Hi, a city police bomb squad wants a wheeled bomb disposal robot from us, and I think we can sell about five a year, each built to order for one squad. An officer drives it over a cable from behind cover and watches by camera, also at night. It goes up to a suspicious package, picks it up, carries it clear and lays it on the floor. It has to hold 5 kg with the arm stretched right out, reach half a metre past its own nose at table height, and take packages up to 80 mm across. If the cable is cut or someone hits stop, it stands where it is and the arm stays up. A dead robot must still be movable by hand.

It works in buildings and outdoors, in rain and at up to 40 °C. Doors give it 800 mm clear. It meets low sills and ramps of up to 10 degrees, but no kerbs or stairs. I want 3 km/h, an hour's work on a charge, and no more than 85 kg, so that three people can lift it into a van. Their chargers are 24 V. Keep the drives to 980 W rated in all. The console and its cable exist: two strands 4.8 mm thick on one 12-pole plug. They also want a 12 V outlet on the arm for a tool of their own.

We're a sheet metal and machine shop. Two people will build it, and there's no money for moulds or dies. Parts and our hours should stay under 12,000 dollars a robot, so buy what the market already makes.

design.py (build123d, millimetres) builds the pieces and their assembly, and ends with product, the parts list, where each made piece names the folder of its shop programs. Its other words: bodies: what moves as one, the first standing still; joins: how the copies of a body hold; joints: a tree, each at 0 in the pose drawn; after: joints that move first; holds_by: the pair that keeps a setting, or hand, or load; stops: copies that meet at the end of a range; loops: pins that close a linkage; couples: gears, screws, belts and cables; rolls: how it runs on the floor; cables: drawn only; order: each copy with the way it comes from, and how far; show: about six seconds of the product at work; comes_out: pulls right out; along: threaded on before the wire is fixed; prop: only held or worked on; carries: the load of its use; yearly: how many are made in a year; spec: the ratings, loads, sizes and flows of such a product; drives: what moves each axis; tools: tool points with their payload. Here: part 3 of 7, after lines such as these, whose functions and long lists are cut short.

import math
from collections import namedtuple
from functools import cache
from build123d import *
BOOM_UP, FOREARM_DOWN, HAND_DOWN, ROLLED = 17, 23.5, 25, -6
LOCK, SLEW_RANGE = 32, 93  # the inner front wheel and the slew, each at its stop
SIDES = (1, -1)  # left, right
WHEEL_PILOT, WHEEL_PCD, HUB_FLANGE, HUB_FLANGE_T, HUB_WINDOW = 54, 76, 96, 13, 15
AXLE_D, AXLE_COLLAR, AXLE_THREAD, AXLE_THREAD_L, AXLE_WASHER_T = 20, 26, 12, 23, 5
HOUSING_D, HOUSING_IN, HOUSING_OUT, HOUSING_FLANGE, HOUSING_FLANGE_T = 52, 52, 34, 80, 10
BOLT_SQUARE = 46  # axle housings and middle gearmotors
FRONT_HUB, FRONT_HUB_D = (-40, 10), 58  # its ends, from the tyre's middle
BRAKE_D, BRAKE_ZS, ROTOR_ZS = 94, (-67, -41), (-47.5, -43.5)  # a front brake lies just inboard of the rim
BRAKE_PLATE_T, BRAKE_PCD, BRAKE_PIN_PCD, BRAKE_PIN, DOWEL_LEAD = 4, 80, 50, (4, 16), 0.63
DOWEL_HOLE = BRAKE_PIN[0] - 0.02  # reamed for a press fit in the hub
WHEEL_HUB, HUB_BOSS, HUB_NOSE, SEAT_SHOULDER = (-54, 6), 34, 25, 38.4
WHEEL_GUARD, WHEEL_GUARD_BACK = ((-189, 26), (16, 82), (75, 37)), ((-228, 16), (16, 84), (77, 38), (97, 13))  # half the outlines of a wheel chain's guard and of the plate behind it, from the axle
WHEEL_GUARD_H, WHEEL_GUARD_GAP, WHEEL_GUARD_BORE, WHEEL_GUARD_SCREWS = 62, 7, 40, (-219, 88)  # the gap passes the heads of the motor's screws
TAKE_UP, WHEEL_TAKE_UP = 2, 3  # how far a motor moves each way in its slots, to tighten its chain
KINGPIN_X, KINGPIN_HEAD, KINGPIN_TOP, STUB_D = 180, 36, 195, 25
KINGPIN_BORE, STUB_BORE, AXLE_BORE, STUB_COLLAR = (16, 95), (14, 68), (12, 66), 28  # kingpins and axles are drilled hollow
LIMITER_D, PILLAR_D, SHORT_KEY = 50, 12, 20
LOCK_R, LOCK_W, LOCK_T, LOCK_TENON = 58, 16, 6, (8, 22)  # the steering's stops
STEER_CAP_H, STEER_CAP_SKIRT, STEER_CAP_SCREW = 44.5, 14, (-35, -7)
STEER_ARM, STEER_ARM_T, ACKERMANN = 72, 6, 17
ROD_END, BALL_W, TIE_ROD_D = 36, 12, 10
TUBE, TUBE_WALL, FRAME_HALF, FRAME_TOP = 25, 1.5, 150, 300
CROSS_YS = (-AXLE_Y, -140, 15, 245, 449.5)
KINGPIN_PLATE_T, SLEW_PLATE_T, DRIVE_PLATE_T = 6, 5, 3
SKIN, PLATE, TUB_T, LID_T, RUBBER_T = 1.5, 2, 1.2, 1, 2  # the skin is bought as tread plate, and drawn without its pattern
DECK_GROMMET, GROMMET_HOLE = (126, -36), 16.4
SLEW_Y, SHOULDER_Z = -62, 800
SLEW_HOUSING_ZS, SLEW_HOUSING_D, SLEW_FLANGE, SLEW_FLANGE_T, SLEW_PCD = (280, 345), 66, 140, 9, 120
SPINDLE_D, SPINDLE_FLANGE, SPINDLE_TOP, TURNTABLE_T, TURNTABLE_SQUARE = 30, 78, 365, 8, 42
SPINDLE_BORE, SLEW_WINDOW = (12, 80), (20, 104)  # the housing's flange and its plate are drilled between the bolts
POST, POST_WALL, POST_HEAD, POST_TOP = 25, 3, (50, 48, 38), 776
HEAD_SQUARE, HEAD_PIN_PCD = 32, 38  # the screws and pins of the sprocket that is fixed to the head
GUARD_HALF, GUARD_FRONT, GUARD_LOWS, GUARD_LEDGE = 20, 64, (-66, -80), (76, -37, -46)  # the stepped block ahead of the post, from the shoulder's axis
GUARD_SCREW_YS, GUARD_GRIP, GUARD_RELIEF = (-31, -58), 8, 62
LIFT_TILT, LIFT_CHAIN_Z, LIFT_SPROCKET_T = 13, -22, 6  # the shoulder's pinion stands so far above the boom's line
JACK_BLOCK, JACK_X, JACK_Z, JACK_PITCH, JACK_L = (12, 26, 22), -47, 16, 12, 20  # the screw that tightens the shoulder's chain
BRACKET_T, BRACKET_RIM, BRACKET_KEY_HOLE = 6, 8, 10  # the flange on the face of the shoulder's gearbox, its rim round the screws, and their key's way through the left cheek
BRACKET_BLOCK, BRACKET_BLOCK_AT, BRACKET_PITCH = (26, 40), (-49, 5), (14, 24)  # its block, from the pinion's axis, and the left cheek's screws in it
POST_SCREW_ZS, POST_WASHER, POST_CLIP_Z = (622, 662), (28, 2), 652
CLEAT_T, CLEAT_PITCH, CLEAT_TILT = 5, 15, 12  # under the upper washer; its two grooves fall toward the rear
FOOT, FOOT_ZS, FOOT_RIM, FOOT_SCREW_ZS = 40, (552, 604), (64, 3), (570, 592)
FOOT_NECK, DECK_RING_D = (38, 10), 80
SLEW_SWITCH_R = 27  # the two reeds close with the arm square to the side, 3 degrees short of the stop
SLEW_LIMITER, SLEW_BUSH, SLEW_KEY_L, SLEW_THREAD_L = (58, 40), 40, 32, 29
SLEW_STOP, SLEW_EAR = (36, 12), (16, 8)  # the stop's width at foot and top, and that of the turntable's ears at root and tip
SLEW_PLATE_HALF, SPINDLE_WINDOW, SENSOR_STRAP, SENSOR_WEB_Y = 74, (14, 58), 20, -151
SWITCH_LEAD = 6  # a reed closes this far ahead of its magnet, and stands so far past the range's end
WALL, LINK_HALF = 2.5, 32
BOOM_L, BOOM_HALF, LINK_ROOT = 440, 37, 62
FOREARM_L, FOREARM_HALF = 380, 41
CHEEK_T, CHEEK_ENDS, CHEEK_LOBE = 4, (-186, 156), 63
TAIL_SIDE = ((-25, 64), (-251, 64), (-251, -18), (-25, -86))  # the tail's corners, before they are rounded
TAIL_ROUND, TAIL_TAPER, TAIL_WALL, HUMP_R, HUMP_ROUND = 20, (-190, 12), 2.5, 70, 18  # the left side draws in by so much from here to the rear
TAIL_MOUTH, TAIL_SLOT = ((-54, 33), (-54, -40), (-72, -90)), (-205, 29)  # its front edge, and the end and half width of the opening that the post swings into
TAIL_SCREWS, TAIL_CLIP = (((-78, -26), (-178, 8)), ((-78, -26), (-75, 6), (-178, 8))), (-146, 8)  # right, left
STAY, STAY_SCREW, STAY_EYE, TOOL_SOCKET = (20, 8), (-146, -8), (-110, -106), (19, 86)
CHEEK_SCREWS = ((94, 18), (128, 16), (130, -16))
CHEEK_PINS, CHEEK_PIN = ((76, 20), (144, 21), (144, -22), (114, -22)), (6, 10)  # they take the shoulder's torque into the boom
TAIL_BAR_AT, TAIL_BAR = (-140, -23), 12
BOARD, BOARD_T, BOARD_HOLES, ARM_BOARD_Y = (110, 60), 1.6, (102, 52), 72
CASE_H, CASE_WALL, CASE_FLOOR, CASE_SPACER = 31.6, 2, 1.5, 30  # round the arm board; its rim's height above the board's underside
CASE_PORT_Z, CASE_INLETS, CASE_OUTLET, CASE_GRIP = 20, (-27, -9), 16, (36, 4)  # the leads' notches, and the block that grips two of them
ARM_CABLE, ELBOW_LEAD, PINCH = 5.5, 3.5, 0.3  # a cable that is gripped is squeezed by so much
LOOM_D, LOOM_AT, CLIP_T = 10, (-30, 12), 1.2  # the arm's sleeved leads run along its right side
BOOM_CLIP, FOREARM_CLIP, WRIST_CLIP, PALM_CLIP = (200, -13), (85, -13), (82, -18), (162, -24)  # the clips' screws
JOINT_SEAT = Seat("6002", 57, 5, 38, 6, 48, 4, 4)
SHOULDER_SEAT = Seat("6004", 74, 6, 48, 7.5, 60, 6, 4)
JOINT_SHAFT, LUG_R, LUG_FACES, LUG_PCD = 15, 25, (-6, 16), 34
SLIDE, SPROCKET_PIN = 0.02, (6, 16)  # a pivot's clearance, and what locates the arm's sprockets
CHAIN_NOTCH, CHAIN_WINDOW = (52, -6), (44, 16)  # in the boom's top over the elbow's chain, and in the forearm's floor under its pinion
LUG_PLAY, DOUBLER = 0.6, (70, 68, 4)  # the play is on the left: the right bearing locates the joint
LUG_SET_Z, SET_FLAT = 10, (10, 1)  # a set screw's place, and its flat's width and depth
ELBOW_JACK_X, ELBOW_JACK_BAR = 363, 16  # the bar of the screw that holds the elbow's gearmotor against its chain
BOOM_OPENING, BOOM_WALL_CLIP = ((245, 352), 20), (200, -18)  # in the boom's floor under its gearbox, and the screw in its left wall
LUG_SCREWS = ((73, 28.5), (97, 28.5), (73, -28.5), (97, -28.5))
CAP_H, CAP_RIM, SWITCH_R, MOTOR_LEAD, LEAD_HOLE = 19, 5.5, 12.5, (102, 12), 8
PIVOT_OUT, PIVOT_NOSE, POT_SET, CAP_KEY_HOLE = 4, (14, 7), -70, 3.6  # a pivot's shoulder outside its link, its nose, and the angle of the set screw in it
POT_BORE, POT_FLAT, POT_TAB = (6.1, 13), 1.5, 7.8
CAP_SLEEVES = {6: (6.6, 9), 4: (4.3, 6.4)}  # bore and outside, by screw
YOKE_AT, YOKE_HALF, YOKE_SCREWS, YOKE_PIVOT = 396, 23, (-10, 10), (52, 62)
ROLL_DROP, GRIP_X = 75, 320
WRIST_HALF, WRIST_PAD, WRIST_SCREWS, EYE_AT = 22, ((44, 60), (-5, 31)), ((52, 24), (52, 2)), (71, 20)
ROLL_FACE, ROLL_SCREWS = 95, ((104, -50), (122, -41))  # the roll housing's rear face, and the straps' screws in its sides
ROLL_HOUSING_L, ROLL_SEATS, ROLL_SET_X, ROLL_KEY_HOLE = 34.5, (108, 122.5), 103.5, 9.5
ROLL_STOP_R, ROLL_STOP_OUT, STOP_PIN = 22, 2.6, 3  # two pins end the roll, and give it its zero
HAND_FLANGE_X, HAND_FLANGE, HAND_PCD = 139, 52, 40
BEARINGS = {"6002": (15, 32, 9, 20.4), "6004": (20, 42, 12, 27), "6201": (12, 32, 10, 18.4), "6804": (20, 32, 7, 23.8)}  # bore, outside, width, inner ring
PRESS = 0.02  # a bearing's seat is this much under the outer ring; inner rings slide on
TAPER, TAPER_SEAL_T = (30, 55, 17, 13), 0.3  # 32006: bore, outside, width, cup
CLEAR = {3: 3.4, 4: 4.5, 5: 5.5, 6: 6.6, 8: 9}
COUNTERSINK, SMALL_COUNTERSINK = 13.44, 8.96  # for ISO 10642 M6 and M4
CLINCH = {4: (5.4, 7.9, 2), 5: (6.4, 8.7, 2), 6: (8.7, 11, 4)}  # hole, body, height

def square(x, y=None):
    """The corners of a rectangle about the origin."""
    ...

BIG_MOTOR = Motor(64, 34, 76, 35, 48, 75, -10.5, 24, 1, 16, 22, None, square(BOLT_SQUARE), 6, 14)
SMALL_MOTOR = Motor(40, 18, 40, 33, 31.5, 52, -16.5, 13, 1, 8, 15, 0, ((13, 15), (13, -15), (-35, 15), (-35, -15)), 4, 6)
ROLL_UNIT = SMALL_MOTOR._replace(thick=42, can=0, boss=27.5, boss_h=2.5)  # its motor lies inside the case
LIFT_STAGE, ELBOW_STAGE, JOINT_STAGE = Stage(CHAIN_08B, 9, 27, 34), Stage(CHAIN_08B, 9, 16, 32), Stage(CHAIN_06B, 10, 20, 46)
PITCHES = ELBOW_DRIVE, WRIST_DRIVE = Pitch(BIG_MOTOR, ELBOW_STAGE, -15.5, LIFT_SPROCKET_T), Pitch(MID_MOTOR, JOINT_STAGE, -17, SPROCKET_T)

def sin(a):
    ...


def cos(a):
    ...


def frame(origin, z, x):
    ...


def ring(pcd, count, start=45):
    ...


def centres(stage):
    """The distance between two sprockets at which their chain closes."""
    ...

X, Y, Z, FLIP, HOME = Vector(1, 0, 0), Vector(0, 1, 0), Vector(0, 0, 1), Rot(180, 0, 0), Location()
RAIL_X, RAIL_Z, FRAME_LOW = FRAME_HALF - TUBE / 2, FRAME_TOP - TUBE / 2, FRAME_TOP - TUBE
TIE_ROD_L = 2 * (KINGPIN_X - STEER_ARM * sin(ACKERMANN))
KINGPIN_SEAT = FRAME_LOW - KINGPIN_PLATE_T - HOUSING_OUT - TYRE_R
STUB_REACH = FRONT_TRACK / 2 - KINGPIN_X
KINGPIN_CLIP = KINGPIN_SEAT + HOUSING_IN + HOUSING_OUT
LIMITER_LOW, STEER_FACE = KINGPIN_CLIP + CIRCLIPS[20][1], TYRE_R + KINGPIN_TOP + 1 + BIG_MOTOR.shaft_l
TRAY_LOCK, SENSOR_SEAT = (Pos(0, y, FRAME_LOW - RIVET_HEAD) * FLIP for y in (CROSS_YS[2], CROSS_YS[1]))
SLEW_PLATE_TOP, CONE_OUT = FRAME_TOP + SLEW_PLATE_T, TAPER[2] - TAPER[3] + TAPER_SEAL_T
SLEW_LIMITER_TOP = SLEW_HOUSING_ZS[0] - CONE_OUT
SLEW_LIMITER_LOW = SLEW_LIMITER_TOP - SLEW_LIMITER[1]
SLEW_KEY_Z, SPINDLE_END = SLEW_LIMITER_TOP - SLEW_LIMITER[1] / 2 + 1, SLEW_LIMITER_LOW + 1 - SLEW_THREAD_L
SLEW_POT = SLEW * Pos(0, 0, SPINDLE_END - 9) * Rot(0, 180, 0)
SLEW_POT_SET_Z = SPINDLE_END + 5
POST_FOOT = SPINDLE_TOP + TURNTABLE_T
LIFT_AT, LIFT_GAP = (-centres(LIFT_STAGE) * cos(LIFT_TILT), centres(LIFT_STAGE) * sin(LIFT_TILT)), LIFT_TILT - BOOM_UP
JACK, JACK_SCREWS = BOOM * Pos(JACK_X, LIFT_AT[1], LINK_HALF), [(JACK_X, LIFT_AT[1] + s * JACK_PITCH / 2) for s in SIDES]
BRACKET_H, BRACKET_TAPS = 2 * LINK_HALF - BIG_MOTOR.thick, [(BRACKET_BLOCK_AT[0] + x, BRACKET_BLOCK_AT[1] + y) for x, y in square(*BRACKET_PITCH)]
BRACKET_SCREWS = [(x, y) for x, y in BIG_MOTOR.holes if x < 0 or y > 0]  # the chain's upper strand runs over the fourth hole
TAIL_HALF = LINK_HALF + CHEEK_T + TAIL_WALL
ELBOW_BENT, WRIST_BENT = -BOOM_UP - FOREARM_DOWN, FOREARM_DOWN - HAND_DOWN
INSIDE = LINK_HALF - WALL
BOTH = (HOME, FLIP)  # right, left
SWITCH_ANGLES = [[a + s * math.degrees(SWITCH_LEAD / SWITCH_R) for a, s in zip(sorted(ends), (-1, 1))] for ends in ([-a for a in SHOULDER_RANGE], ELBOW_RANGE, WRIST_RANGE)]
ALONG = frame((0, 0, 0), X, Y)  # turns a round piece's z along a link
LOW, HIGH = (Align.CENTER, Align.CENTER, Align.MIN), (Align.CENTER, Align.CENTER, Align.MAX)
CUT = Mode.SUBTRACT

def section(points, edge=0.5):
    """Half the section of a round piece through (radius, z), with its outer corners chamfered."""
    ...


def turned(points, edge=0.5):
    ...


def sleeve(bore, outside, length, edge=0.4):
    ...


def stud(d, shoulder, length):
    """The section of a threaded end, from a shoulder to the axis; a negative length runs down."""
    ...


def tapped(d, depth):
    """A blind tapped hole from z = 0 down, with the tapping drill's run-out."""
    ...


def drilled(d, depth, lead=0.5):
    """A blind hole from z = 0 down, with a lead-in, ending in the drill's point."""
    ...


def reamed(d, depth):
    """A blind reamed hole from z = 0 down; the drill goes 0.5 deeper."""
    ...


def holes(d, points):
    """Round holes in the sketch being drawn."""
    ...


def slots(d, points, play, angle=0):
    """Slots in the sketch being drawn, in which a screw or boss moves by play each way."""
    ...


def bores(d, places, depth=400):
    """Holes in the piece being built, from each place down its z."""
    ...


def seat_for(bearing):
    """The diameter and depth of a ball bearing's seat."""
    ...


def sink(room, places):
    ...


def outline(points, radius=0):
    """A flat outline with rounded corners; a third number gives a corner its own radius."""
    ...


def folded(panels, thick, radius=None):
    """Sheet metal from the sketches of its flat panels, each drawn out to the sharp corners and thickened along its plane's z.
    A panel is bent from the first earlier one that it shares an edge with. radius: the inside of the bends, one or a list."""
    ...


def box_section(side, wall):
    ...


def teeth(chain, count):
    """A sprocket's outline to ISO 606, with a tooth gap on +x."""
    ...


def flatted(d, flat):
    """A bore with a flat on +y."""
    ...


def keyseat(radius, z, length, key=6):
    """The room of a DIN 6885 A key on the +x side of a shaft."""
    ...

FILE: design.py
@cache
def make_wheel_chain_guard():
    """About the rear axle, with its feet on the drive plate, z = 0, and the pinion on -x. Its two halves are alike, so that it fits both sides."""
    corners = [Vector(*p) for p in (*WHEEL_GUARD, *[(x, -y) for x, y in WHEEL_GUARD[::-1]])]
    with BuildSketch(Plane.XY.offset(WHEEL_GUARD_H)) as face:
        add(outline([(p.X, p.Y) for p in corners]))
        holes(WHEEL_GUARD_BORE, [(0, 0)])
    panels = [face]
    for a, b in zip(corners, corners[1:] + corners[:1]):
        out = Z.cross(b - a).normalized()
        with BuildSketch(Plane(origin=(a + b) / 2 + Z * WHEEL_GUARD_H, x_dir=Z.cross(out), z_dir=out)) as rim:
            Rectangle((b - a).length - 2 * SKIN, WHEEL_GUARD_H - (0 if a.X == b.X else WHEEL_GUARD_GAP), align=(Align.CENTER, Align.MAX))
        panels.append(rim)
    for edge, screw in zip((WHEEL_GUARD[0][0], WHEEL_GUARD[-1][0]), WHEEL_GUARD_SCREWS):
        end = screw + math.copysign(7, screw)
        with BuildSketch() as foot:
            add(outline([(edge, -6.5, 0), (edge, 6.5, 0), (end, 6.5), (end, -6.5)], 4))
            holes(CLEAR[5], [(screw, 0)])
        panels.append(foot)
    return folded(panels, SKIN)


@cache
def make_front_hub():
    (seat, width), (a, b), r = seat_for("6004"), FRONT_HUB, WHEEL_PILOT / 2
    with BuildPart() as hub:
        revolve(section([(seat / 2, a), (FRONT_HUB_D / 2, a), (FRONT_HUB_D / 2, -HUB_FLANGE_T), (HUB_FLANGE / 2, -HUB_FLANGE_T), (HUB_FLANGE / 2, 0), (r, 0), (r, b),
                         (seat / 2, b), (seat / 2, b - width), (SEAT_SHOULDER / 2, b - width), (SEAT_SHOULDER / 2, a + width), (seat / 2, a + width)]), Axis.Z)
        bores(8, ring(WHEEL_PCD, 4), HUB_FLANGE_T)
        bores(HUB_WINDOW, ring(WHEEL_PCD, 4, 0), HUB_FLANGE_T)
        sink(reamed(DOWEL_HOLE, BRAKE_PIN[1] / 2 + 1), [Pos(*p, a) * FLIP for p in ring(BRAKE_PIN_PCD, 3, 0)])
    return hub.part


@cache
def make_hub_spacer():
    return sleeve(AXLE_D + 0.5, AXLE_COLLAR, FRONT_HUB[1] - FRONT_HUB[0] - 2 * BEARINGS["6004"][2])


@cache
def make_stub_axle():
    """Its collar lies between the kingpin and the brake plate."""
    head, plate, end, r = KINGPIN_HEAD / 2 - STUB_REACH, BRAKE_ZS[0] - BRAKE_PLATE_T, FRONT_HUB[1] - 1, STUB_D / 2 - 0.1
    root = head - KINGPIN_HEAD - 2
    with BuildPart() as axle:
        revolve(section([(0, root), (r, root), (r, head), (STUB_COLLAR / 2, head), (STUB_COLLAR / 2, plate), (r, plate), (r, FRONT_HUB[0]), (AXLE_D / 2, FRONT_HUB[0]), (AXLE_D / 2, end),
                         *stud(AXLE_THREAD, end, AXLE_THREAD_L)]), Axis.Z)
        sink(drilled(*STUB_BORE), [Pos(0, 0, root) * FLIP])
    return axle.part


@cache
def make_brake_plate():
    with BuildPart() as plate:
        with BuildSketch():
            Circle(20)
            with PolarLocations(0, 3):
                SlotCenterPoint((BRAKE_PCD / 4, 0), (BRAKE_PCD / 2, 0), 14)
            holes(STUB_D, [(0, 0)])
            holes(CLEAR[5], ring(BRAKE_PCD, 3, 0))
        extrude(amount=BRAKE_PLATE_T)
    return plate.part


@cache
def make_kingpin():
    """The keyseat in its top takes the torque limiter on the right, and turns the potentiometer on the left."""
    h, r, clip = KINGPIN_HEAD / 2, AXLE_D / 2, KINGPIN_CLIP
    with BuildPart() as pin:
        revolve(section([(0, -h - 4), (r, -h - 4), (r, -h), (h, -h), (h, h), (AXLE_COLLAR / 2, h + 7), (AXLE_COLLAR / 2, KINGPIN_SEAT), (r, KINGPIN_SEAT), (r, clip), (9.5, clip), (9.5, clip + 1.3),
                         (r, clip + 1.3), (r, KINGPIN_TOP), (0, KINGPIN_TOP)]), Axis.Z)
        sink(drilled(*KINGPIN_BORE), [Pos(0, 0, -h - 4) * FLIP])
        add(keyseat(r, KINGPIN_TOP, 2 * SHORT_KEY), mode=CUT)
        bores(STUB_D, [frame((h, 0, 0), X, Y)])
    return pin.part


@cache
def make_lock_lug():
    w = LOCK_W / 2
    with BuildPart() as lug:
        with BuildSketch():
            Circle(20)
            add(outline([(0, -16), (LOCK_R - 10, -w), (LOCK_R + 5, -w, 2), (LOCK_R + 5, w, 2), (LOCK_R - 10, w), (0, 16)]))
            holes(AXLE_COLLAR + 0.2, [(0, 0)])
        extrude(amount=LOCK_T)
    return lug.part


@cache
def make_steering_cap():
    """It holds the steering's potentiometer over the left kingpin. Its slit skirt is turned on the housing to set straight ahead, and clamped."""
    r, top = HOUSING_D / 2 + 0.05, STEER_CAP_H
    with BuildPart() as cap:
        revolve(section([(r + 0.5, -STEER_CAP_SKIRT), (r + 2.5, -STEER_CAP_SKIRT), (r + 2.5, 3), (18, top), (3.65, top), (3.65, top - 2), (16.4, top - 2), (r - 3, 2), (r - 3, 0), (r, 0),
                         (r, 0.5 - STEER_CAP_SKIRT)], 0), Axis.Z)
        with Locations((STEER_CAP_SCREW[0], 0, STEER_CAP_SCREW[1])):
            Box(16, 14, STEER_CAP_SKIRT)
        with Locations((-r - 6, 0, -2)):
            Box(24, 2, 2 * STEER_CAP_SKIRT, mode=CUT)
        bores(CLEAR[5], [frame((STEER_CAP_SCREW[0], 10, STEER_CAP_SCREW[1]), Y, X)], 20)
        bores(2.8, [(0, -POT_TAB, top)], 2)
    return cap.part


@cache
def make_steering_coupler():
    """A tongue lies in the kingpin's keyseat; the potentiometer's flatted shaft slides in its top."""
    with BuildPart() as coupler:
        revolve(section([(0, 10), (6, 10), (13, 2), (13, -10), (AXLE_D / 2 + 0.1, -10), (AXLE_D / 2 + 0.1, 0), (0, 0)], 0), Axis.Z)
        with Locations((AXLE_D / 2 - 1, 0, 0)):
            Box(4, 5.8, 10, align=HIGH)
        extrude(flatted(6.1, 1.5), amount=10, mode=CUT)
    return coupler.part


@cache
def make_steering_arm():
    with BuildPart() as arm:
        with BuildSketch():
            Circle(22)
            add(outline([(0, -18, 0), (STEER_ARM + 12, -10), (STEER_ARM + 12, 10), (0, 18, 0)], 9))
            holes(AXLE_D + 0.2, [(0, 0)])
            holes(8.2, [(STEER_ARM, 0)])
        extrude(amount=-STEER_ARM_T)
    return arm.part


@cache
def make_tie_rod():
    shoulder = TIE_ROD_L / 2 - ROD_END - 10
    return turned([*stud(8, -shoulder, -22)[::-1], (TIE_ROD_D / 2, -shoulder), (TIE_ROD_D / 2, shoulder), *stud(8, shoulder, 22)])


@cache
def make_motor_pillar():
    return sleeve(CLEAR[6], PILLAR_D, STEER_FACE - FRAME_LOW)


# ---- Slew and post, about the slew axis, at their heights

@cache
def make_slew_housing():
    (low, top), r, seat, cup = SLEW_HOUSING_ZS, SLEW_HOUSING_D / 2, (TAPER[1] - PRESS) / 2, TAPER[3]
    face = SLEW_PLATE_TOP + SLEW_FLANGE_T
    with BuildPart() as housing:
        revolve(section([(seat, low), (r, low), (r, SLEW_PLATE_TOP), (SLEW_FLANGE / 2, SLEW_PLATE_TOP), (SLEW_FLANGE / 2, face), (r, face), (r, top),
                         (seat, top), (seat, top - cup), (24, top - cup), (24, low + cup), (seat, low + cup)]), Axis.Z)
        bores(CLEAR[8], [(*p, face) for p in ring(SLEW_PCD, 6, 0)], SLEW_FLANGE_T)
        bores(SLEW_WINDOW[0], [(*p, face) for p in ring(SLEW_WINDOW[1], 6, 30)], SLEW_FLANGE_T)
    return housing.part


@cache
def make_slew_spindle():
    """The potentiometer's shaft is clamped in its lower end."""
    upper, lower, end = SLEW_HOUSING_ZS[1] + CONE_OUT, SLEW_LIMITER_TOP + 1, SLEW_LIMITER_LOW + 1
    with BuildPart() as spindle:
        revolve(section([*stud(AXLE_THREAD, end, -SLEW_THREAD_L)[::-1], (AXLE_D / 2, end), (AXLE_D / 2, lower), (SPINDLE_D / 2, lower), (SPINDLE_D / 2, upper), (19, upper), (19, upper + 5),
                         (SPINDLE_FLANGE / 2, upper + 5), (SPINDLE_FLANGE / 2, SPINDLE_TOP), (8, SPINDLE_TOP), (8, SPINDLE_TOP + 5), (0, SPINDLE_TOP + 5)]), Axis.Z)
        sink(drilled(*SPINDLE_BORE), [(0, 0, SPINDLE_TOP + 5)])
        sink(drilled(*POT_BORE, 0.3), [Pos(0, 0, SPINDLE_END) * FLIP])
        bores(3, [frame((AXLE_THREAD / 2, 0, SLEW_POT_SET_Z), X, Y)], AXLE_THREAD / 2)
        add(keyseat(AXLE_D / 2, SLEW_KEY_Z, SLEW_KEY_L), mode=CUT)
        bores(8, [(*p, SPINDLE_TOP) for p in square(TURNTABLE_SQUARE)], SPINDLE_TOP - upper - 5)
        bores(SPINDLE_WINDOW[0], [(*p, SPINDLE_TOP) for p in ring(SPINDLE_WINDOW[1], 4, 0)], SPINDLE_TOP - upper - 5)
    return spindle.part


@cache
def make_slew_stop():
    """It stands on the slew plate's edge; y is up."""
    foot, top = (w / 2 for w in SLEW_STOP)
    half = [(foot, FRAME_TOP, 0), (foot, SLEW_PLATE_TOP + 5, 5), (top, SPINDLE_TOP - 3, 5), (top, POST_FOOT + 2, 1)]
    with BuildPart() as stop:
        extrude(outline(half + [(-x, y, r) for x, y, r in half[::-1]]), amount=SLEW_PLATE_T, dir=Z)
    return stop.part


@cache
def make_sensor_strap():
    """It reaches down between the chain's strands, and holds the slew's potentiometer under the spindle."""
    top, low, w, screw = SENSOR_SEAT.position.Z, SLEW_POT.position.Z, SENSOR_STRAP / 2, CROSS_YS[1]
    with BuildSketch(Plane(origin=(0, SENSOR_WEB_Y - PLATE, 0), x_dir=-X, z_dir=Y)) as web:
        add(outline([(-w, low), (w, low), (w, top), (-w, top)]))
    with BuildSketch(Plane(origin=(0, 0, top), x_dir=-X, z_dir=-Z)) as foot:
        add(outline([(-w, SENSOR_WEB_Y - PLATE, 0), (w, SENSOR_WEB_Y - PLATE, 0), (w, screw + 8), (-w, screw + 8)], 3))
        holes(CLEAR[6], [(0, screw)])
    with BuildSketch(Plane.XY.offset(low)) as arm:
        add(outline([(-w, SENSOR_WEB_Y - PLATE, 0), (w, SENSOR_WEB_Y - PLATE, 0), (w, SLEW_Y + w), (-w, SLEW_Y + w)], 5))
        holes(7.3, [(0, SLEW_Y)])
        holes(2.8, [(0, SLEW_Y - POT_TAB)])
        holes(8, [(0, screw)])  # for the screw's key
    return folded([web, foot, arm], PLATE)


@cache
def make_turntable():
    """An ear ahead and one astern meet the slew's stop."""
    face, reach, (root, tip) = SLEW_STOP[1] / 2, SLEW_PLATE_HALF + SLEW_PLATE_T, SLEW_EAR
    with BuildPart() as table:
        with BuildSketch():
            RectangleRounded(68, 68, 10)
            for s in SIDES:
                with Locations(Rot(0, 0, s * SLEW_RANGE)):
                    add(outline([(30, s * face, 0), (reach, s * face, 1), (reach, s * (face + tip), 3), (30, s * (face + root + 2), 0)]).face())
            holes(16.2, [(0, 0)])
            holes(CLEAR[8], square(TURNTABLE_SQUARE))
        extrude(amount=TURNTABLE_T)
    return table.part


@cache
def make_post():
    with BuildPart() as post:
        extrude(Plane.XY.offset(POST_FOOT) * box_section(POST, POST_WALL), amount=POST_TOP - POST_FOOT)
        bores(3, [frame((s * POST / 2, 0, z), X * s, Y) for z in FOOT_SCREW_ZS for s in SIDES], POST_WALL)
        bores(4, [frame((-POST / 2, 0, POST_CLIP_Z), -X, Y), *[frame((0, -POST / 2, SHOULDER_Z + y), -Y, X) for y in GUARD_SCREW_YS]], POST_WALL)
        bores(6, [frame((POST / 2, 0, z), X, Y) for z in POST_SCREW_ZS], POST_WALL)
    return post.part

@cache
def make_post_head():
    """About the shoulder's axis, which is z. The shoulder's sprocket is screwed and pinned to its left face."""
    _, high, thick = POST_HEAD
    with BuildPart() as head:
        Box(*POST_HEAD)
        Cylinder(AXLE_D / 2, thick, mode=CUT)
        bores(6, [frame((0, high / 2, 0), Y, X)], high / 2)
        sink(tapped(6, 12), [Pos(*p, -thick / 2) * FLIP for p in square(HEAD_SQUARE)])
        sink(drilled(SPROCKET_PIN[0], SPROCKET_PIN[1] - LIFT_SPROCKET_T + 1, 0.1), [Pos(*p, -thick / 2) * FLIP for p in SHOULDER_PINS])
    return head.part


@cache
def make_chain_guard():
    """About the shoulder's axis. It fills the middle of the gap between the cheeks ahead of the post, and keeps fingers from most of the chain."""
    (reach, upper, lower), back, top = GUARD_LEDGE, POST / 2, POST_TOP - SHOULDER_Z
    side = [(back, top - 4, 0), (back + 4, top, 0), (GUARD_FRONT, top), (GUARD_FRONT, upper), (reach, upper), (reach, lower), (GUARD_FRONT, lower), (GUARD_FRONT, GUARD_LOWS[0]), (back, GUARD_LOWS[1], 0)]
    with BuildPart() as guard:
        extrude(outline(side, 2), amount=GUARD_HALF, both=True)
        with BuildSketch(Plane.XY.offset(0.5 - POST / 2)):  # the chain's way, with its lower strand as it lies with the boom raised
            SlotCenterPoint((-GUARD_RELIEF * cos(30), -GUARD_RELIEF * sin(30)), (0, 0), 2 * GUARD_RELIEF)
        extrude(amount=-GUARD_HALF, mode=CUT)
        bores(CLEAR[4], [frame((reach, y, 0), X, Y) for y in GUARD_SCREW_YS])
        bores(8, [frame((back + GUARD_GRIP, y, 0), -X, Y) for y in GUARD_SCREW_YS])
    return guard.part


@cache
def make_foot_cover():
    """One half of the block round the post's foot, bedded in sealant. Its neck turns in the deck ring, and its rim sheds the rain; the left half carries the end switches' magnet."""
    low, top = FOOT_ZS
    with BuildPart() as cover:
        with BuildSketch(Plane.XY.offset(low)):
            RectangleRounded(FOOT, FOOT, 4)
        extrude(amount=top - low)
        chamfer(cover.edges().group_by(Axis.Z)[-1], 2)
        with Locations((0, 0, low)):
            Cylinder(FOOT_RIM[0] / 2, FOOT_RIM[1], align=LOW)
            Cylinder(FOOT_NECK[0] / 2, FOOT_NECK[1], align=HIGH)
        with BuildSketch():
            RectangleRounded(POST, POST + 0.4, POST_WALL)
        extrude(amount=top, mode=CUT)
        split(bisect_by=Plane.YZ.rotated((0, 0, -45)).offset(0.1))
        bores(CLEAR[3], [frame((FOOT / 2, 0, z), X, Y) for z in FOOT_SCREW_ZS], FOOT / 2)
        bores(4.1, [Pos(0, -SLEW_SWITCH_R, low) * FLIP], 2)
    return cover.part


@cache
def make_cable_cleat():
    """The washer presses the leads of shoulder and elbow into its grooves, which run along x."""
    with BuildPart() as cleat:
        add(sleeve(CLEAR[6], POST_WASHER[0], CLEAT_T))
        with BuildSketch(Plane.YZ), Locations(*[(s * CLEAT_PITCH / 2, CLEAT_T + PINCH) for s in SIDES]):
            SlotCenterToCenter(ELBOW_LEAD, ELBOW_LEAD, rotation=90)
        extrude(amount=POST_WASHER[0], both=True, mode=CUT)
    return cleat.part


@cache
def make_deck_ring():
    """One half of the rubber ring that shuts the hole in the deck, and wipes the foot's neck."""
    with BuildPart() as half:
        with BuildSketch():
            Circle(DECK_RING_D / 2)
            holes(FOOT_NECK[0] + 0.2, [(0, 0)])
            holes(5.1, [(SLEW_SWITCH_R, SWITCH_LEAD)])
            split(bisect_by=Plane.YZ)
        extrude(amount=RUBBER_T)
    return half.part


# ---- Shoulder, boom and forearm

def pot_set(r):
    """The place of the set screw in a pivot's nose, at a radius; z = 0 is the pivot's shoulder."""
    return Rot(0, 0, POT_SET) * frame((r, 0, PIVOT_NOSE[1] / 2), X, Y)


def pivot_shaft(d, face, flat_z, head):
    """A pivot with a flat on +y for its set screw. The potentiometer's shaft is clamped in its nose. face: the link's outside."""
    r, nose, step, back = (d - SLIDE) / 2, PIVOT_NOSE[0] / 2, face + PIVOT_OUT, 0.5 - face - PIVOT_OUT
    end = step + PIVOT_NOSE[1]
    with BuildPart() as shaft:
        revolve(section([(0, back), (r, back), *([(r, step - head), (AXLE_D / 2, step - head), (AXLE_D / 2, step)] if head else [(r, step)]), (nose, step), (nose, end), (0, end)]), Axis.Z)
        sink(drilled(*POT_BORE, 0.3), [(0, 0, end)])
        bores(3, [Pos(0, 0, step) * pot_set(nose)], nose)
        with Locations((0, d / 2, flat_z)):
            Box(d, 2 * SET_FLAT[1], SET_FLAT[0], mode=CUT)
    return shaft.part


@cache
def make_shoulder_axle():
    return pivot_shaft(AXLE_D, LINK_HALF + CHEEK_T, 0, 0)


@cache
def make_joint_shaft():
    """The right bearing's inner ring lies between its head and the lug."""
    return pivot_shaft(JOINT_SHAFT, LINK_HALF, LUG_SET_Z, 2.5)


@cache
def make_shoulder_spacer():
    return sleeve(AXLE_D + 0.2, AXLE_COLLAR, LINK_HALF - SHOULDER_SEAT.flange_t - POST_HEAD[2] / 2)


def bearing_seat(seat):
    """Its flange lies inside a link's wall, whose inner face is z = 0."""
    (outside, width), lip = seat_for(seat.bearing), BEARINGS[seat.bearing][1] / 2 - 2.5
    with BuildPart() as housing:
        revolve(section([(outside / 2, -seat.flange_t), (seat.flange / 2, -seat.flange_t), (seat.flange / 2, 0), (seat.spigot / 2, 0), (seat.spigot / 2, seat.spigot_t),
                         (lip, seat.spigot_t), (lip, width - seat.flange_t), (outside / 2, width - seat.flange_t)]), Axis.Z)
        bores(seat.screw, ring(seat.pcd, seat.holes))
    return housing.part


SHOULDER_PINS, LUG_PINS = ring(HEAD_PIN_PCD, 2, 0), ring(LUG_PCD, 2, 0)


@cache
def make_shoulder_seat():
    return bearing_seat(SHOULDER_SEAT)


@cache
def make_joint_seat():
    return bearing_seat(JOINT_SEAT)


def plate_sprocket(stage, thick, bore, hole, pattern, pins):
    with BuildPart() as sprocket:
        with BuildSketch():
            add(teeth(stage.chain, stage.large))
            holes(bore, [(0, 0)])
            holes(hole, pattern)
            holes(SPROCKET_PIN[0], pins)
        extrude(amount=thick)
    return sprocket.part


@cache
def make_shoulder_sprocket():
    """It stands still on the post, centred by the left spacer; the pinion in the tail climbs round it on the chain."""
    with BuildPart() as sprocket:
        add(plate_sprocket(LIFT_STAGE, LIFT_SPROCKET_T, AXLE_COLLAR + 0.2, CLEAR[6], square(HEAD_SQUARE), SHOULDER_PINS))
        with Locations(*square(HEAD_SQUARE)):
            Cone(COUNTERSINK / 2, 1, COUNTERSINK / 2 - 1, align=LOW, mode=CUT)
    return sprocket.part


@cache
def make_elbow_sprocket():
    return plate_sprocket(ELBOW_STAGE, ELBOW_DRIVE.thick, 20.2, CLEAR[5], ring(LUG_PCD, 4), LUG_PINS)


@cache
def make_joint_sprocket():
    return plate_sprocket(JOINT_STAGE, WRIST_DRIVE.thick, 20.2, CLEAR[5], ring(LUG_PCD, 4), LUG_PINS)


def cheek(right):
    """The right one carries the shoulder's gearmotor in slots; the left one carries its bracket, and has a round lobe that covers the chain."""
    (rear, front), (x, y) = CHEEK_ENDS, LIFT_AT
    sunk = [(x + a, y - b) for a, b in BRACKET_TAPS]
    with BuildPart() as plate:
        with BuildSketch():
            if right:
                with Locations(LIFT_AT):
                    RectangleRounded(DOUBLER[0] + TAKE_UP, DOUBLER[1], 8)
            else:
                Circle(CHEEK_LOBE)
                split(bisect_by=Plane.XZ)
            add(outline([(front, BOOM_HALF), (rear, BOOM_HALF), (rear, -14), (TAIL_BAR_AT[0], -30, 20), (-110, -BOOM_HALF, 20), (front, -BOOM_HALF)], 5))
            holes(SHOULDER_SEAT.spigot + 0.2, [(0, 0)])
            holes(CLEAR[6], [*ring(SHOULDER_SEAT.pcd, 4), *CHEEK_SCREWS])
            holes(CHEEK_PIN[0], CHEEK_PINS)
            holes(CLEAR[5], [TAIL_BAR_AT])
            if right:
                slots(CLEAR[6], [(x + a, y + b) for a, b in BIG_MOTOR.holes], TAKE_UP)
                slots(CLEAR[4], [(x, y + BOOM_CLIP[1])], TAKE_UP)
                holes(CLEAR[5], JACK_SCREWS)
                holes(4, [*TAIL_SCREWS[0], TAIL_CLIP])
            else:
                holes(4, [*TAIL_SCREWS[1], STAY_SCREW])
                holes(CLEAR[4], sunk)
                holes(BRACKET_KEY_HOLE, [(x + a, y - b) for a, b in BRACKET_SCREWS if b > 0])
        extrude(amount=CHEEK_T)
        if not right:
            with Locations(*sunk):
                Cone(SMALL_COUNTERSINK / 2, 1, SMALL_COUNTERSINK / 2 - 1, align=LOW, mode=CUT)
    return plate.part


@cache
def make_cheek():
    return cheek(False)


@cache
def make_right_cheek():
    return cheek(True)


CASE_IN = [side + 2 for side in BOARD]


def case_outline():
    with BuildSketch() as flat:
        RectangleRounded(*[side + 2 * CASE_WALL for side in CASE_IN], 2 + CASE_WALL)
        with Locations((sum(CASE_INLETS) / 2, -CASE_IN[1] / 2 - CASE_WALL)):
            RectangleRounded(CASE_GRIP[0], 2 * CASE_GRIP[1], 2)
    return flat.sketch


def case_notches():
    """Each notch's place on the inside of the wall, its cable and the wall's thickness there."""
    return [*[(frame((x, -CASE_IN[1] / 2, CASE_PORT_Z), -Y, X), ARM_CABLE, CASE_WALL + CASE_GRIP[1]) for x in CASE_INLETS],
            (frame((CASE_IN[0] / 2, CASE_OUTLET, CASE_PORT_Z), X, Y), ELBOW_LEAD, CASE_WALL)]


@cache
def make_board_case():
    """A tub that the board's four spacers clamp under the deck. The leads are laid in its notches with their plugs on."""
    low = SKIN - 10
    with BuildPart() as case:
        extrude(Plane.XY.offset(low) * case_outline(), amount=CASE_H - low)
        with BuildSketch(Plane.XY.offset(low + CASE_FLOOR)):
            RectangleRounded(*CASE_IN, 2)
        extrude(amount=CASE_H - low, mode=CUT)
        with Locations(*square(*BOARD_HOLES)):
            Cylinder(4, -low, align=HIGH)
        bores(4.6, square(*BOARD_HOLES))
        for at, d, thick in case_notches():
            with BuildSketch(Plane(at)):
                SlotCenterPoint((0, CASE_H / 2), (0, 0), d)
            extrude(amount=thick, mode=CUT)
    return case.part


@cache
def make_case_lid():
    """Its rim goes into the tub, and its tongues close the notches and grip the leads. The loom's plugs pass its hole one by one, with the split grommet out."""
    with BuildPart() as lid:
        extrude(Plane.XY.offset(CASE_H) * case_outline(), amount=CASE_WALL)
        with BuildSketch(Plane.XY.offset(CASE_H)):
            RectangleRounded(*[side - 0.5 for side in CASE_IN], 1.8)
            RectangleRounded(*[side - 2.9 for side in CASE_IN], 1, mode=CUT)
        extrude(amount=-3)
        for at, d, thick in case_notches():
            with Locations(at * Pos(0, d / 2 - PINCH, -1)):
                Box(d - 0.5, CASE_H - CASE_PORT_Z - d / 2 + PINCH, thick + 1, align=(Align.CENTER, Align.MIN, Align.MIN))
        bores(CLEAR[3], [(*p, CASE_H + CASE_WALL) for p in square(*BOARD_HOLES)])
        bores(GROMMET_HOLE, [(*LOOM_AT, CASE_H + CASE_WALL)])
    return lid.part


@cache
def tail_body(wall):
    """The rounded tail with the hump over the sprocket; with a wall, the room inside it."""
    half, rear, (start, taper) = TAIL_HALF - wall, TAIL_SIDE[1][0], TAIL_TAPER
    with BuildPart() as hump:
        Cylinder(HUMP_R - wall, 2 * half, rotation=(0, 0, -45))
        fillet(hump.edges().filter_by(GeomType.CIRCLE), HUMP_ROUND - wall)
    with BuildPart() as body:
        with BuildSketch():
            Polygon(*TAIL_SIDE, align=None)
            if wall:
                offset(amount=-wall)
        extrude(amount=half, both=True)
        split(bisect_by=Plane(origin=(start, 0, -TAIL_HALF), z_dir=(taper, 0, start - rear)).offset(wall))
        fillet(body.edges(), TAIL_ROUND - wall)
        add(hump.part)
    return body.part


def tail_cover(s):
    """A half shell that is screwed to its cheek; s = 1 on the right, where a window leaves the gearmotor's screws free."""
    (x, y), (end, half) = TAIL_MOUTH[0], TAIL_SLOT
    with BuildPart() as cover:
        add(tail_body(0))
        add(tail_body(TAIL_WALL), mode=CUT)
        with BuildSketch():
            add(outline([*TAIL_MOUTH, (2 * HUMP_R, TAIL_MOUTH[2][1]), (2 * HUMP_R, y)]))
            Circle(SHOULDER_SEAT.flange / 2 + 2)
        extrude(amount=2 * TAIL_HALF, both=True, mode=CUT)
        with Locations((x, 0)):
            Box(2 * HUMP_R, 2 * BOOM_HALF + 0.8, 2 * (TAIL_HALF - TAIL_WALL) + 0.4, align=(Align.MIN, Align.CENTER, Align.CENTER), mode=CUT)  # it laps over the cheeks and the boom
        with BuildSketch(Plane.XZ):
            RectangleRounded(-2 * end, 2 * half, 12)
        extrude(amount=2 * HUMP_R, mode=CUT)
        split(bisect_by=Plane(origin=(0, 0, s * 0.1), z_dir=Z * s))
        screws = [*TAIL_SCREWS[0], TAIL_CLIP] if s > 0 else [*TAIL_SCREWS[1], STAY_SCREW]
        bores(CLEAR[4], [(*p, TAIL_HALF) for p in screws])
        bores(CLEAR[5], [(*TAIL_BAR_AT, TAIL_HALF)])
        if s > 0:
            with BuildSketch(Plane.XY.offset(LINK_HALF - 0.5)), Locations(LIFT_AT):
                RectangleRounded(DOUBLER[0] + 4 * TAKE_UP, DOUBLER[1] + 1, 8)
            extrude(amount=TAIL_HALF, mode=CUT)
    return cover.part


@cache
def make_left_tail_cover():
    return tail_cover(-1)


@cache
def make_right_tail_cover():
    return tail_cover(1)


@cache
def make_tail_bar():
    """It ties the two cheeks together behind the post."""
    with BuildPart() as bar:
        Box(TAIL_BAR, TAIL_BAR, 2 * LINK_HALF)
        sink(tapped(5, 12), [side * Pos(0, 0, LINK_HALF) for side in BOTH])
    return bar.part


@cache
def make_jack_block():
    """It hangs from the right cheek. Its screw pushes the shoulder's gearmotor back in its slots."""
    with BuildPart() as block:
        Box(*JACK_BLOCK, align=HIGH)
        sink(tapped(5, 8), [(0, s * JACK_PITCH / 2) for s in SIDES])
        bores(6, [frame((JACK_BLOCK[0] / 2, 0, JACK_Z - LINK_HALF), X, Y)])
    return block.part


@cache
def make_gearbox_bracket():
    """It ties the face of the shoulder's gearbox, z = 0, to the left cheek, so that the chain pulls between two supports. The gearbox moves in its slots; y is down."""
    inner, outer, rear = BOLT_SQUARE / 2 - BRACKET_RIM, BOLT_SQUARE / 2 + BRACKET_RIM, BRACKET_BLOCK_AT[0] - BRACKET_BLOCK[0] / 2
    with BuildPart() as bracket:
        with BuildSketch():
            add(outline([(rear, -outer), (-inner, -outer), (-inner, inner, 12), (outer, inner), (outer, outer), (rear, outer)], 4))
            slots(CLEAR[6], BRACKET_SCREWS, TAKE_UP)
        extrude(amount=BRACKET_T)
        with BuildSketch(), Locations(BRACKET_BLOCK_AT):
            RectangleRounded(*BRACKET_BLOCK, 4)
        extrude(amount=BRACKET_H)
        sink(tapped(4, 10), [(*p, BRACKET_H) for p in BRACKET_TAPS])
    return bracket.part


@cache
def make_socket_stay():
    """It hangs from the tail's left side; its eye holds the tool socket, which points ahead."""
    (wide, thick), (x, y), (a, b) = STAY, STAY_EYE, STAY_SCREW
    with BuildPart() as stay:
        with BuildSketch():
            add(outline([(a - wide / 2 - 3, b + 8, 5), (x - wide, y + 26, 12), (x - thick / 2, y + 16, 4), (x - thick / 2, y, 0), (x + thick / 2, y, 0), (x + thick / 2, y + 16, 12), (a + wide / 2 - 3, b + 8, 5)]))
            holes(CLEAR[4], [STAY_SCREW])
            holes(CLEAR[5], [TAIL_BAR_AT])
        extrude(amount=thick / 2, both=True)
        with Locations(Pos(x, y) * ALONG):
            Cylinder(11.5, thick)
            Cylinder(8.2, thick, mode=CUT)  # M16
    return stay.part


def link_web(y, ends, openings=(), window=None, notch=False):
    """The top of a link, or its floor where y is negative. Through a window under the pinion, a hook leads the chain round it; window: its place and size."""
    side = -math.copysign(1, y)
    corners = [(ends[0], -INSIDE), (ends[0], INSIDE), (ends[1], INSIDE)]
    corners += [(ends[1], CHAIN_NOTCH[1]), (BOOM_L - CHAIN_NOTCH[0], CHAIN_NOTCH[1]), (BOOM_L - CHAIN_NOTCH[0], -INSIDE)] if notch else [(ends[1], -INSIDE)]
    with BuildSketch(Plane(origin=(0, y, 0), x_dir=X, z_dir=(0, y, 0))) as web:
        add(outline([(x, side * z) for x, z in corners]))
        for x, d in openings:
            holes(d, [(x, 0)])
        if window:
            with Locations(window[0]):
                RectangleRounded(*window[1], 7.5, mode=CUT)
    return web


def link_wall(s, length, side, bolts, bolt_hole, drive, more):
    """A wall that ends in a cheek of the fork, whose two seats are bored in line after welding. The right one, s = 1, carries the gearmotor in slots, to tighten its chain.
    more: other holes, each a size and a place."""
    with BuildSketch(Plane(origin=(0, 0, s * INSIDE), x_dir=X, z_dir=Z * s)) as wall:
        add(outline([(x, s * y, r) for x, y, r in side]))
        holes(SEAT_HOLE, [(length, 0)])
        holes(CLEAR[4], [(length + x, y) for x, y in ring(JOINT_SEAT.pcd, 4)])
        holes(bolt_hole, [(x, s * y) for x, y in bolts])
        if s > 0:
            slots(CLEAR[6], [(length - centres(drive.stage) + x, y) for x, y in drive.motor.holes], TAKE_UP)
            slots(CLEAR[4], [(length - centres(drive.stage), BOOM_CLIP[1])], TAKE_UP)
        for d, (x, y) in more:
            holes(d, [(x, s * y)])
    return wall


def drains(ends):
    return [(ends[0] + 20, 6), (ends[1] - 20, 6)]


BOOM_FLOOR, FOREARM_FLOOR = (118, BOOM_L - 66), (LINK_ROOT + 4, FOREARM_L - 66)
FOREARM_ROOF, FOREARM_TOP = (LINK_ROOT, FOREARM_L - 8), FOREARM_HALF - WALL
SEAT_HOLE = JOINT_SEAT.spigot + 0.05


@cache
def make_boom():
    """A channel, open downward."""
    top = BOOM_HALF - WALL
    side = [(LINK_ROOT, top, 0), (LINK_ROOT, 12, 5), (BOOM_FLOOR[0] - 7, -BOOM_HALF, 5), (BOOM_L + 33, -BOOM_HALF, 33), (BOOM_L + 33, 12, 18), (BOOM_L + 14, top, 0)]
    web = link_web(top, (LINK_ROOT, BOOM_L - 22), [(YOKE_AT + x, CLEAR[5]) for x in YOKE_SCREWS], notch=True)
    both, clips = [(CLEAR[6], (ELBOW_JACK_X, 0)), *[(CHEEK_PIN[0], p) for p in CHEEK_PINS]], ((CLINCH[4][0], BOOM_CLIP), (CLEAR[4], BOOM_WALL_CLIP))
    return folded([web, *[link_wall(s, BOOM_L, side, CHEEK_SCREWS, CLINCH[6][0], ELBOW_DRIVE, [*both, clip]) for s, clip in zip(SIDES, clips)]], WALL)


@cache
def make_boom_floor():
    (a, b), half = BOOM_OPENING
    with BuildPart() as strip:
        extrude(link_web(WALL - BOOM_HALF, BOOM_FLOOR, drains(BOOM_FLOOR)[:1], (((a + b) / 2, 0), (b - a, 2 * half))).sketch, amount=WALL, dir=-Y)
    return strip.part


@cache
def make_jack_bar():
    """It crosses the boom between the elbow chain's strands. Its screw pushes the gearmotor back in its slots, and bears the chain's pull."""
    with BuildPart() as bar:
        Box(ELBOW_JACK_BAR, ELBOW_JACK_BAR, 2 * INSIDE)
        sink(tapped(6, 12), [side * Pos(0, 0, INSIDE) for side in BOTH])
        bores(8, [frame((ELBOW_JACK_BAR / 2, 0, 0), X, Y)])
    return bar.part


@cache
def make_motor_doubler():
    """It moves with a link's gearmotor and covers its slots, spreads the chain's pull to the link's corners, and carries a clip."""
    with BuildPart() as plate:
        with BuildSketch():
            RectangleRounded(*DOUBLER[:2], 8)
            holes(CLEAR[6], square(BOLT_SQUARE))
            holes(4, [(0, BOOM_CLIP[1])])
        extrude(amount=DOUBLER[2])
    return plate.part


@cache
def make_forearm():
    """The top and the left wall. The forearm is too deep for a channel, and is welded from two angles, with the elbow lug as the gauge."""
    side = [(LINK_ROOT, FOREARM_TOP, 0), (LINK_ROOT, -FOREARM_HALF, 3), (FOREARM_L - 36, -FOREARM_HALF, 8), (FOREARM_L + 26, -30, 16), (FOREARM_L + 33, FOREARM_TOP, 0)]
    return folded([link_web(FOREARM_TOP, FOREARM_ROOF), link_wall(-1, FOREARM_L, side, LUG_SCREWS, CLEAR[5], WRIST_DRIVE, [])], WALL)


@cache
def make_forearm_floor():
    """The floor and the right wall."""
    side = [(LINK_ROOT, FOREARM_HALF, 0), (LINK_ROOT, -FOREARM_TOP, 0), (FOREARM_L - 36, -FOREARM_TOP, 0), (FOREARM_L + 26, -30, 16), (FOREARM_L + 33, FOREARM_TOP - WALL, 0), (FOREARM_ROOF[1], FOREARM_HALF, 0)]
    floor = link_web(-FOREARM_TOP, FOREARM_FLOOR, drains(FOREARM_FLOOR), ((FOREARM_L - centres(JOINT_STAGE), WRIST_DRIVE.z + 1), CHAIN_WINDOW))
    return folded([floor, link_wall(1, FOREARM_L, side, LUG_SCREWS, CLEAR[5], WRIST_DRIVE, [(CLINCH[4][0], FOREARM_CLIP), (LEAD_HOLE, MOTOR_LEAD)])], WALL)


def lug(drive, neck, pads, half, screws):
    """A link's root in the fork of the link before: the hub that the sprocket is screwed and pinned to, a neck that passes the chain, and pads as wide as the link."""
    face, reach = drive.z + drive.thick / 2, INSIDE - JOINT_SEAT.flange_t
    with BuildPart() as piece:
        extrude(Plane.XY.offset(LUG_FACES[0]) * neck, amount=LUG_FACES[1] - LUG_FACES[0], dir=Z)
        with BuildSketch(Plane.XY.offset(face)):
            Circle(LUG_R)
        extrude(amount=LUG_FACES[1] - face)
        with Locations((0, 0, reach)):
            Cylinder(10, 2 * reach - LUG_PLAY, align=HIGH)
        for pad in pads:
            extrude(pad, amount=half, both=True)
        Cylinder(JOINT_SHAFT / 2, 2 * reach, mode=CUT)
        sink(tapped(5, 10), [Pos(*p, face) * FLIP for p in ring(LUG_PCD, 4)])
        sink(drilled(SPROCKET_PIN[0], SPROCKET_PIN[1] - drive.thick + 1, 0.1), [Pos(*p, face) * FLIP for p in LUG_PINS])
        sink(tapped(5, 11), [Pos(*p, 0) * side * Pos(0, 0, half) for p in screws for side in BOTH])
        bores(5, [frame((0, LUG_R, LUG_SET_Z), Y, X)], LUG_R)
    return piece.part


@cache
def make_elbow_lug():
    half = [(0, LUG_R, 0), (42, 19, 8), (LINK_ROOT, 35, 4), (104, 35, 3), (104, 22, 3), (76, 22, 6)]
    with BuildSketch() as neck:
        add(outline(half + [(x, -y, r) for x, y, r in half[::-1]]))
        with Locations((50, 0)):
            RectangleRounded(38, 24, 8, mode=CUT)  # lightening window
    prongs = [outline([(LINK_ROOT + 4, s * 22), (104, s * 22), (104, s * 35), (LINK_ROOT + 4, s * 35)], 3) for s in SIDES]
    return lug(ELBOW_DRIVE, neck.sketch, prongs, INSIDE - 0.05, LUG_SCREWS)


@cache
def make_wrist_lug():
    """Its neck is notched to pass the forearm's roof with the hand raised."""
    (rear, front), (low, top), (a, b) = *WRIST_PAD, ring(2 * LUG_R, 1, 40)[0]
    neck = outline([(a, -b, 0), (28, low - 3, 8), (rear, low, 0), (front, low, 3), (front, top, 3), (rear, top, 3), (rear, 6, 5.5), (28, 6, 8), (a, b, 0)])
    return lug(WRIST_DRIVE, neck, [outline([(rear, low), (front, low), (front, top), (rear, top)], 3)], WRIST_HALF, WRIST_SCREWS)


def sensor_cap(seat, angles, bent):
    """It covers a joint's bearing, and holds its potentiometer and its two end switches. A key reaches the pivot's set screw through its drain, with the joint at the angle bent."""
    rim = CAP_RIM
    with BuildPart() as cap:
        revolve(section([(seat.spigot / 2 + 0.3, 0), (seat.flange / 2 + 1, 0), (seat.flange / 2 + 1, rim), (20, rim), (19, CAP_H), (3.65, CAP_H), (3.65, CAP_H - 2), (17, CAP_H - 2),
                         (17, rim - 1.5), (seat.spigot / 2 + 0.3, rim - 1.5)], 0), Axis.Z)
        bores(CAP_SLEEVES[seat.screw][1] + 0.3, [(*p, rim) for p in ring(seat.pcd, 4)])
        bores(5.1, [(SWITCH_R * cos(a), SWITCH_R * sin(a), CAP_H) for a in angles], 3)
        bores(2.8, [(0, POT_TAB, CAP_H)], 2)
        bores(CAP_KEY_HOLE, [Pos(0, 0, PIVOT_OUT) * Rot(0, 0, bent) * pot_set(25)], 10)
    return cap.part


@cache
def make_shoulder_cap():
    return sensor_cap(SHOULDER_SEAT, SWITCH_ANGLES[0], -BOOM_UP)


@cache
def make_elbow_cap():
    return sensor_cap(JOINT_SEAT, SWITCH_ANGLES[1], ELBOW_BENT)


@cache
def make_wrist_cap():
    return sensor_cap(JOINT_SEAT, SWITCH_ANGLES[2], WRIST_BENT)


@cache
def make_cap_sleeve():
    """The screws clamp the bearing's seat through steel, not through the cap's nylon."""
    return sleeve(*CAP_SLEEVES[6], CAP_RIM, 0.2)


@cache
def make_joint_cap_sleeve():
    return sleeve(*CAP_SLEEVES[4], CAP_RIM, 0.2)


@cache
def make_magnet_arm():
    """It only works the end switches. It sits on a pivot's nose, where the set screw's end pins it."""
    top = CAP_H - 7 - PIVOT_OUT
    with BuildPart() as arm:
        Cylinder(AXLE_D / 2, PIVOT_NOSE[1], align=LOW)
        with Locations((SWITCH_R, 0)):
            Cylinder(3.7, top, align=LOW)
        bores(PIVOT_NOSE[0] + 0.2, [(0, 0, top)])
        bores(3.2, [pot_set(AXLE_D / 2)], AXLE_D / 2)
        bores(4.1, [(SWITCH_R, 0, top)], 2)
    return arm.part


@cache
def make_camera_yoke():
    """It stands on z = 0 and leans toward +x."""
    (x, z), ears = YOKE_PIVOT, []
    with BuildSketch(Plane(origin=(0, 0, WALL), x_dir=X, z_dir=-Z)) as foot:
        Rectangle(40, 2 * YOKE_HALF)
        holes(CLEAR[5], [(a, 0) for a in YOKE_SCREWS])
    for s in SIDES:
        with BuildSketch(Plane(origin=(0, s * YOKE_HALF, 0), x_dir=-X * s, z_dir=Y * s)) as ear:
            add(outline([(-s * a, b, r) for a, b, r in ((-20, WALL, 0), (20, WALL, 0), (20, 14, 3), (x - 2, 22, 6), (x + 16, z + 8, 9), (x - 8, z + 16, 9), (x - 26, 36, 6), (-20, 20, 5))]))
            holes(CLEAR[5], [(-s * x, z)])
        ears.append(ear)
    return folded([foot, *ears], WALL)


# ---- Wrist and hand

@cache
def make_wrist_strap():
    """One of the two slim links that hang the roll housing from the lug. Its horn guards the camera."""
    (rear, _), (low, top), x, end = *WRIST_PAD, EYE_AT[0], ROLL_FACE + ROLL_HOUSING_L - 1
    with BuildPart() as strap:
        with BuildSketch():
            add(outline([(rear, top, 4), (rear, low, 5), (54, low, 8), (92, -38, 12), (100, -58, 6), (end, -58, 4), (end, -34, 4), (113, -34, 8), (x + 8, -5, 12), (x + 8, top - 6, 12), (x + 5, 48, 4), (x - 5, 48, 4), (x - 8, top, 4)]))
            holes(CLEAR[5], [*WRIST_SCREWS, *ROLL_SCREWS])
            holes(CLINCH[4][0], [WRIST_CLIP])
            holes(CLEAR[4], [EYE_AT])
        extrude(amount=WALL)
    return strap.part


@cache
def make_roll_housing():
    """z runs along the roll axis from the wrist's; x points away from the motor. The motor finds its place in the spindle before it is screwed on, from its back."""
    rear, (seat, width) = ROLL_FACE, seat_for("6804")
    with BuildPart() as housing:
        extrude(Plane.XY.offset(rear) * outline([(21, -WRIST_HALF, 6), (21, WRIST_HALF, 6), (-42, WRIST_HALF, 3), (-42, -WRIST_HALF, 3)]), amount=ROLL_HOUSING_L, dir=Z)
        bores(28, [(0, 0, rear + ROLL_HOUSING_L)])
        bores(seat, [(0, 0, ROLL_SEATS[0] + width)])
        bores(seat, [(0, 0, rear + ROLL_HOUSING_L)], width)
        sink(tapped(4, 10), [Pos(*p, rear) * FLIP for p in SMALL_MOTOR.holes])
        sink(tapped(5, 11), [frame((-ROLL_DROP - y, s * WRIST_HALF, x), Y * s, X) for x, y in ROLL_SCREWS for s in SIDES])
        sink(drilled(STOP_PIN, 8 - ROLL_STOP_OUT, 0.1), [(-ROLL_STOP_R, 0, rear + ROLL_HOUSING_L)])
        bores(ROLL_KEY_HOLE, [frame((21, 0, ROLL_SET_X), X, Y)], 21)  # for the set screw's key
    return housing.part


@cache
def make_roll_spindle():
    rear, front, r = ROLL_FACE + ROLL_UNIT.boss_h + 1, ROLL_SEATS[1] + BEARINGS["6804"][2], AXLE_D / 2
    with BuildPart() as spindle:
        revolve(section([(0, rear), (r, rear), (r, front), (11.5, front), (11.5, front + 3), (HAND_FLANGE / 2, front + 3),
                         (HAND_FLANGE / 2, HAND_FLANGE_X), (8, HAND_FLANGE_X), (8, HAND_FLANGE_X + 2), (0, HAND_FLANGE_X + 2)]), Axis.Z)
        sink(drilled(SMALL_MOTOR.shaft + 0.05, 12), [Pos(0, 0, rear) * FLIP])
        bores(5, [frame((r, 0, ROLL_SET_X), X, Y)], r)
        bores(5, [(*p, HAND_FLANGE_X) for p in ring(HAND_PCD, 4)], HAND_FLANGE_X - front - 3)
        bores(STOP_PIN, [(ROLL_STOP_R, 0, HAND_FLANGE_X)], HAND_FLANGE_X - front - 3)
    return spindle.part


@cache
def make_roll_collar():
    """The set screw pins it to the spindle, behind the rear bearing's inner ring. With that one screw out, the hand pulls off."""
    rear, front, r = ROLL_FACE + ROLL_UNIT.boss_h + 1, ROLL_SEATS[0] - 0.05, AXLE_D / 2 + 0.05
    with BuildPart() as collar:
        revolve(section([(r, rear), (13.5, rear), (13.5, front - 0.6), (11.5, front - 0.6), (11.5, front), (r, front)], 0.2), Axis.Z)
        bores(5.2, [frame((13.5, 0, ROLL_SET_X), X, Y)], 13.5)
    return collar.part
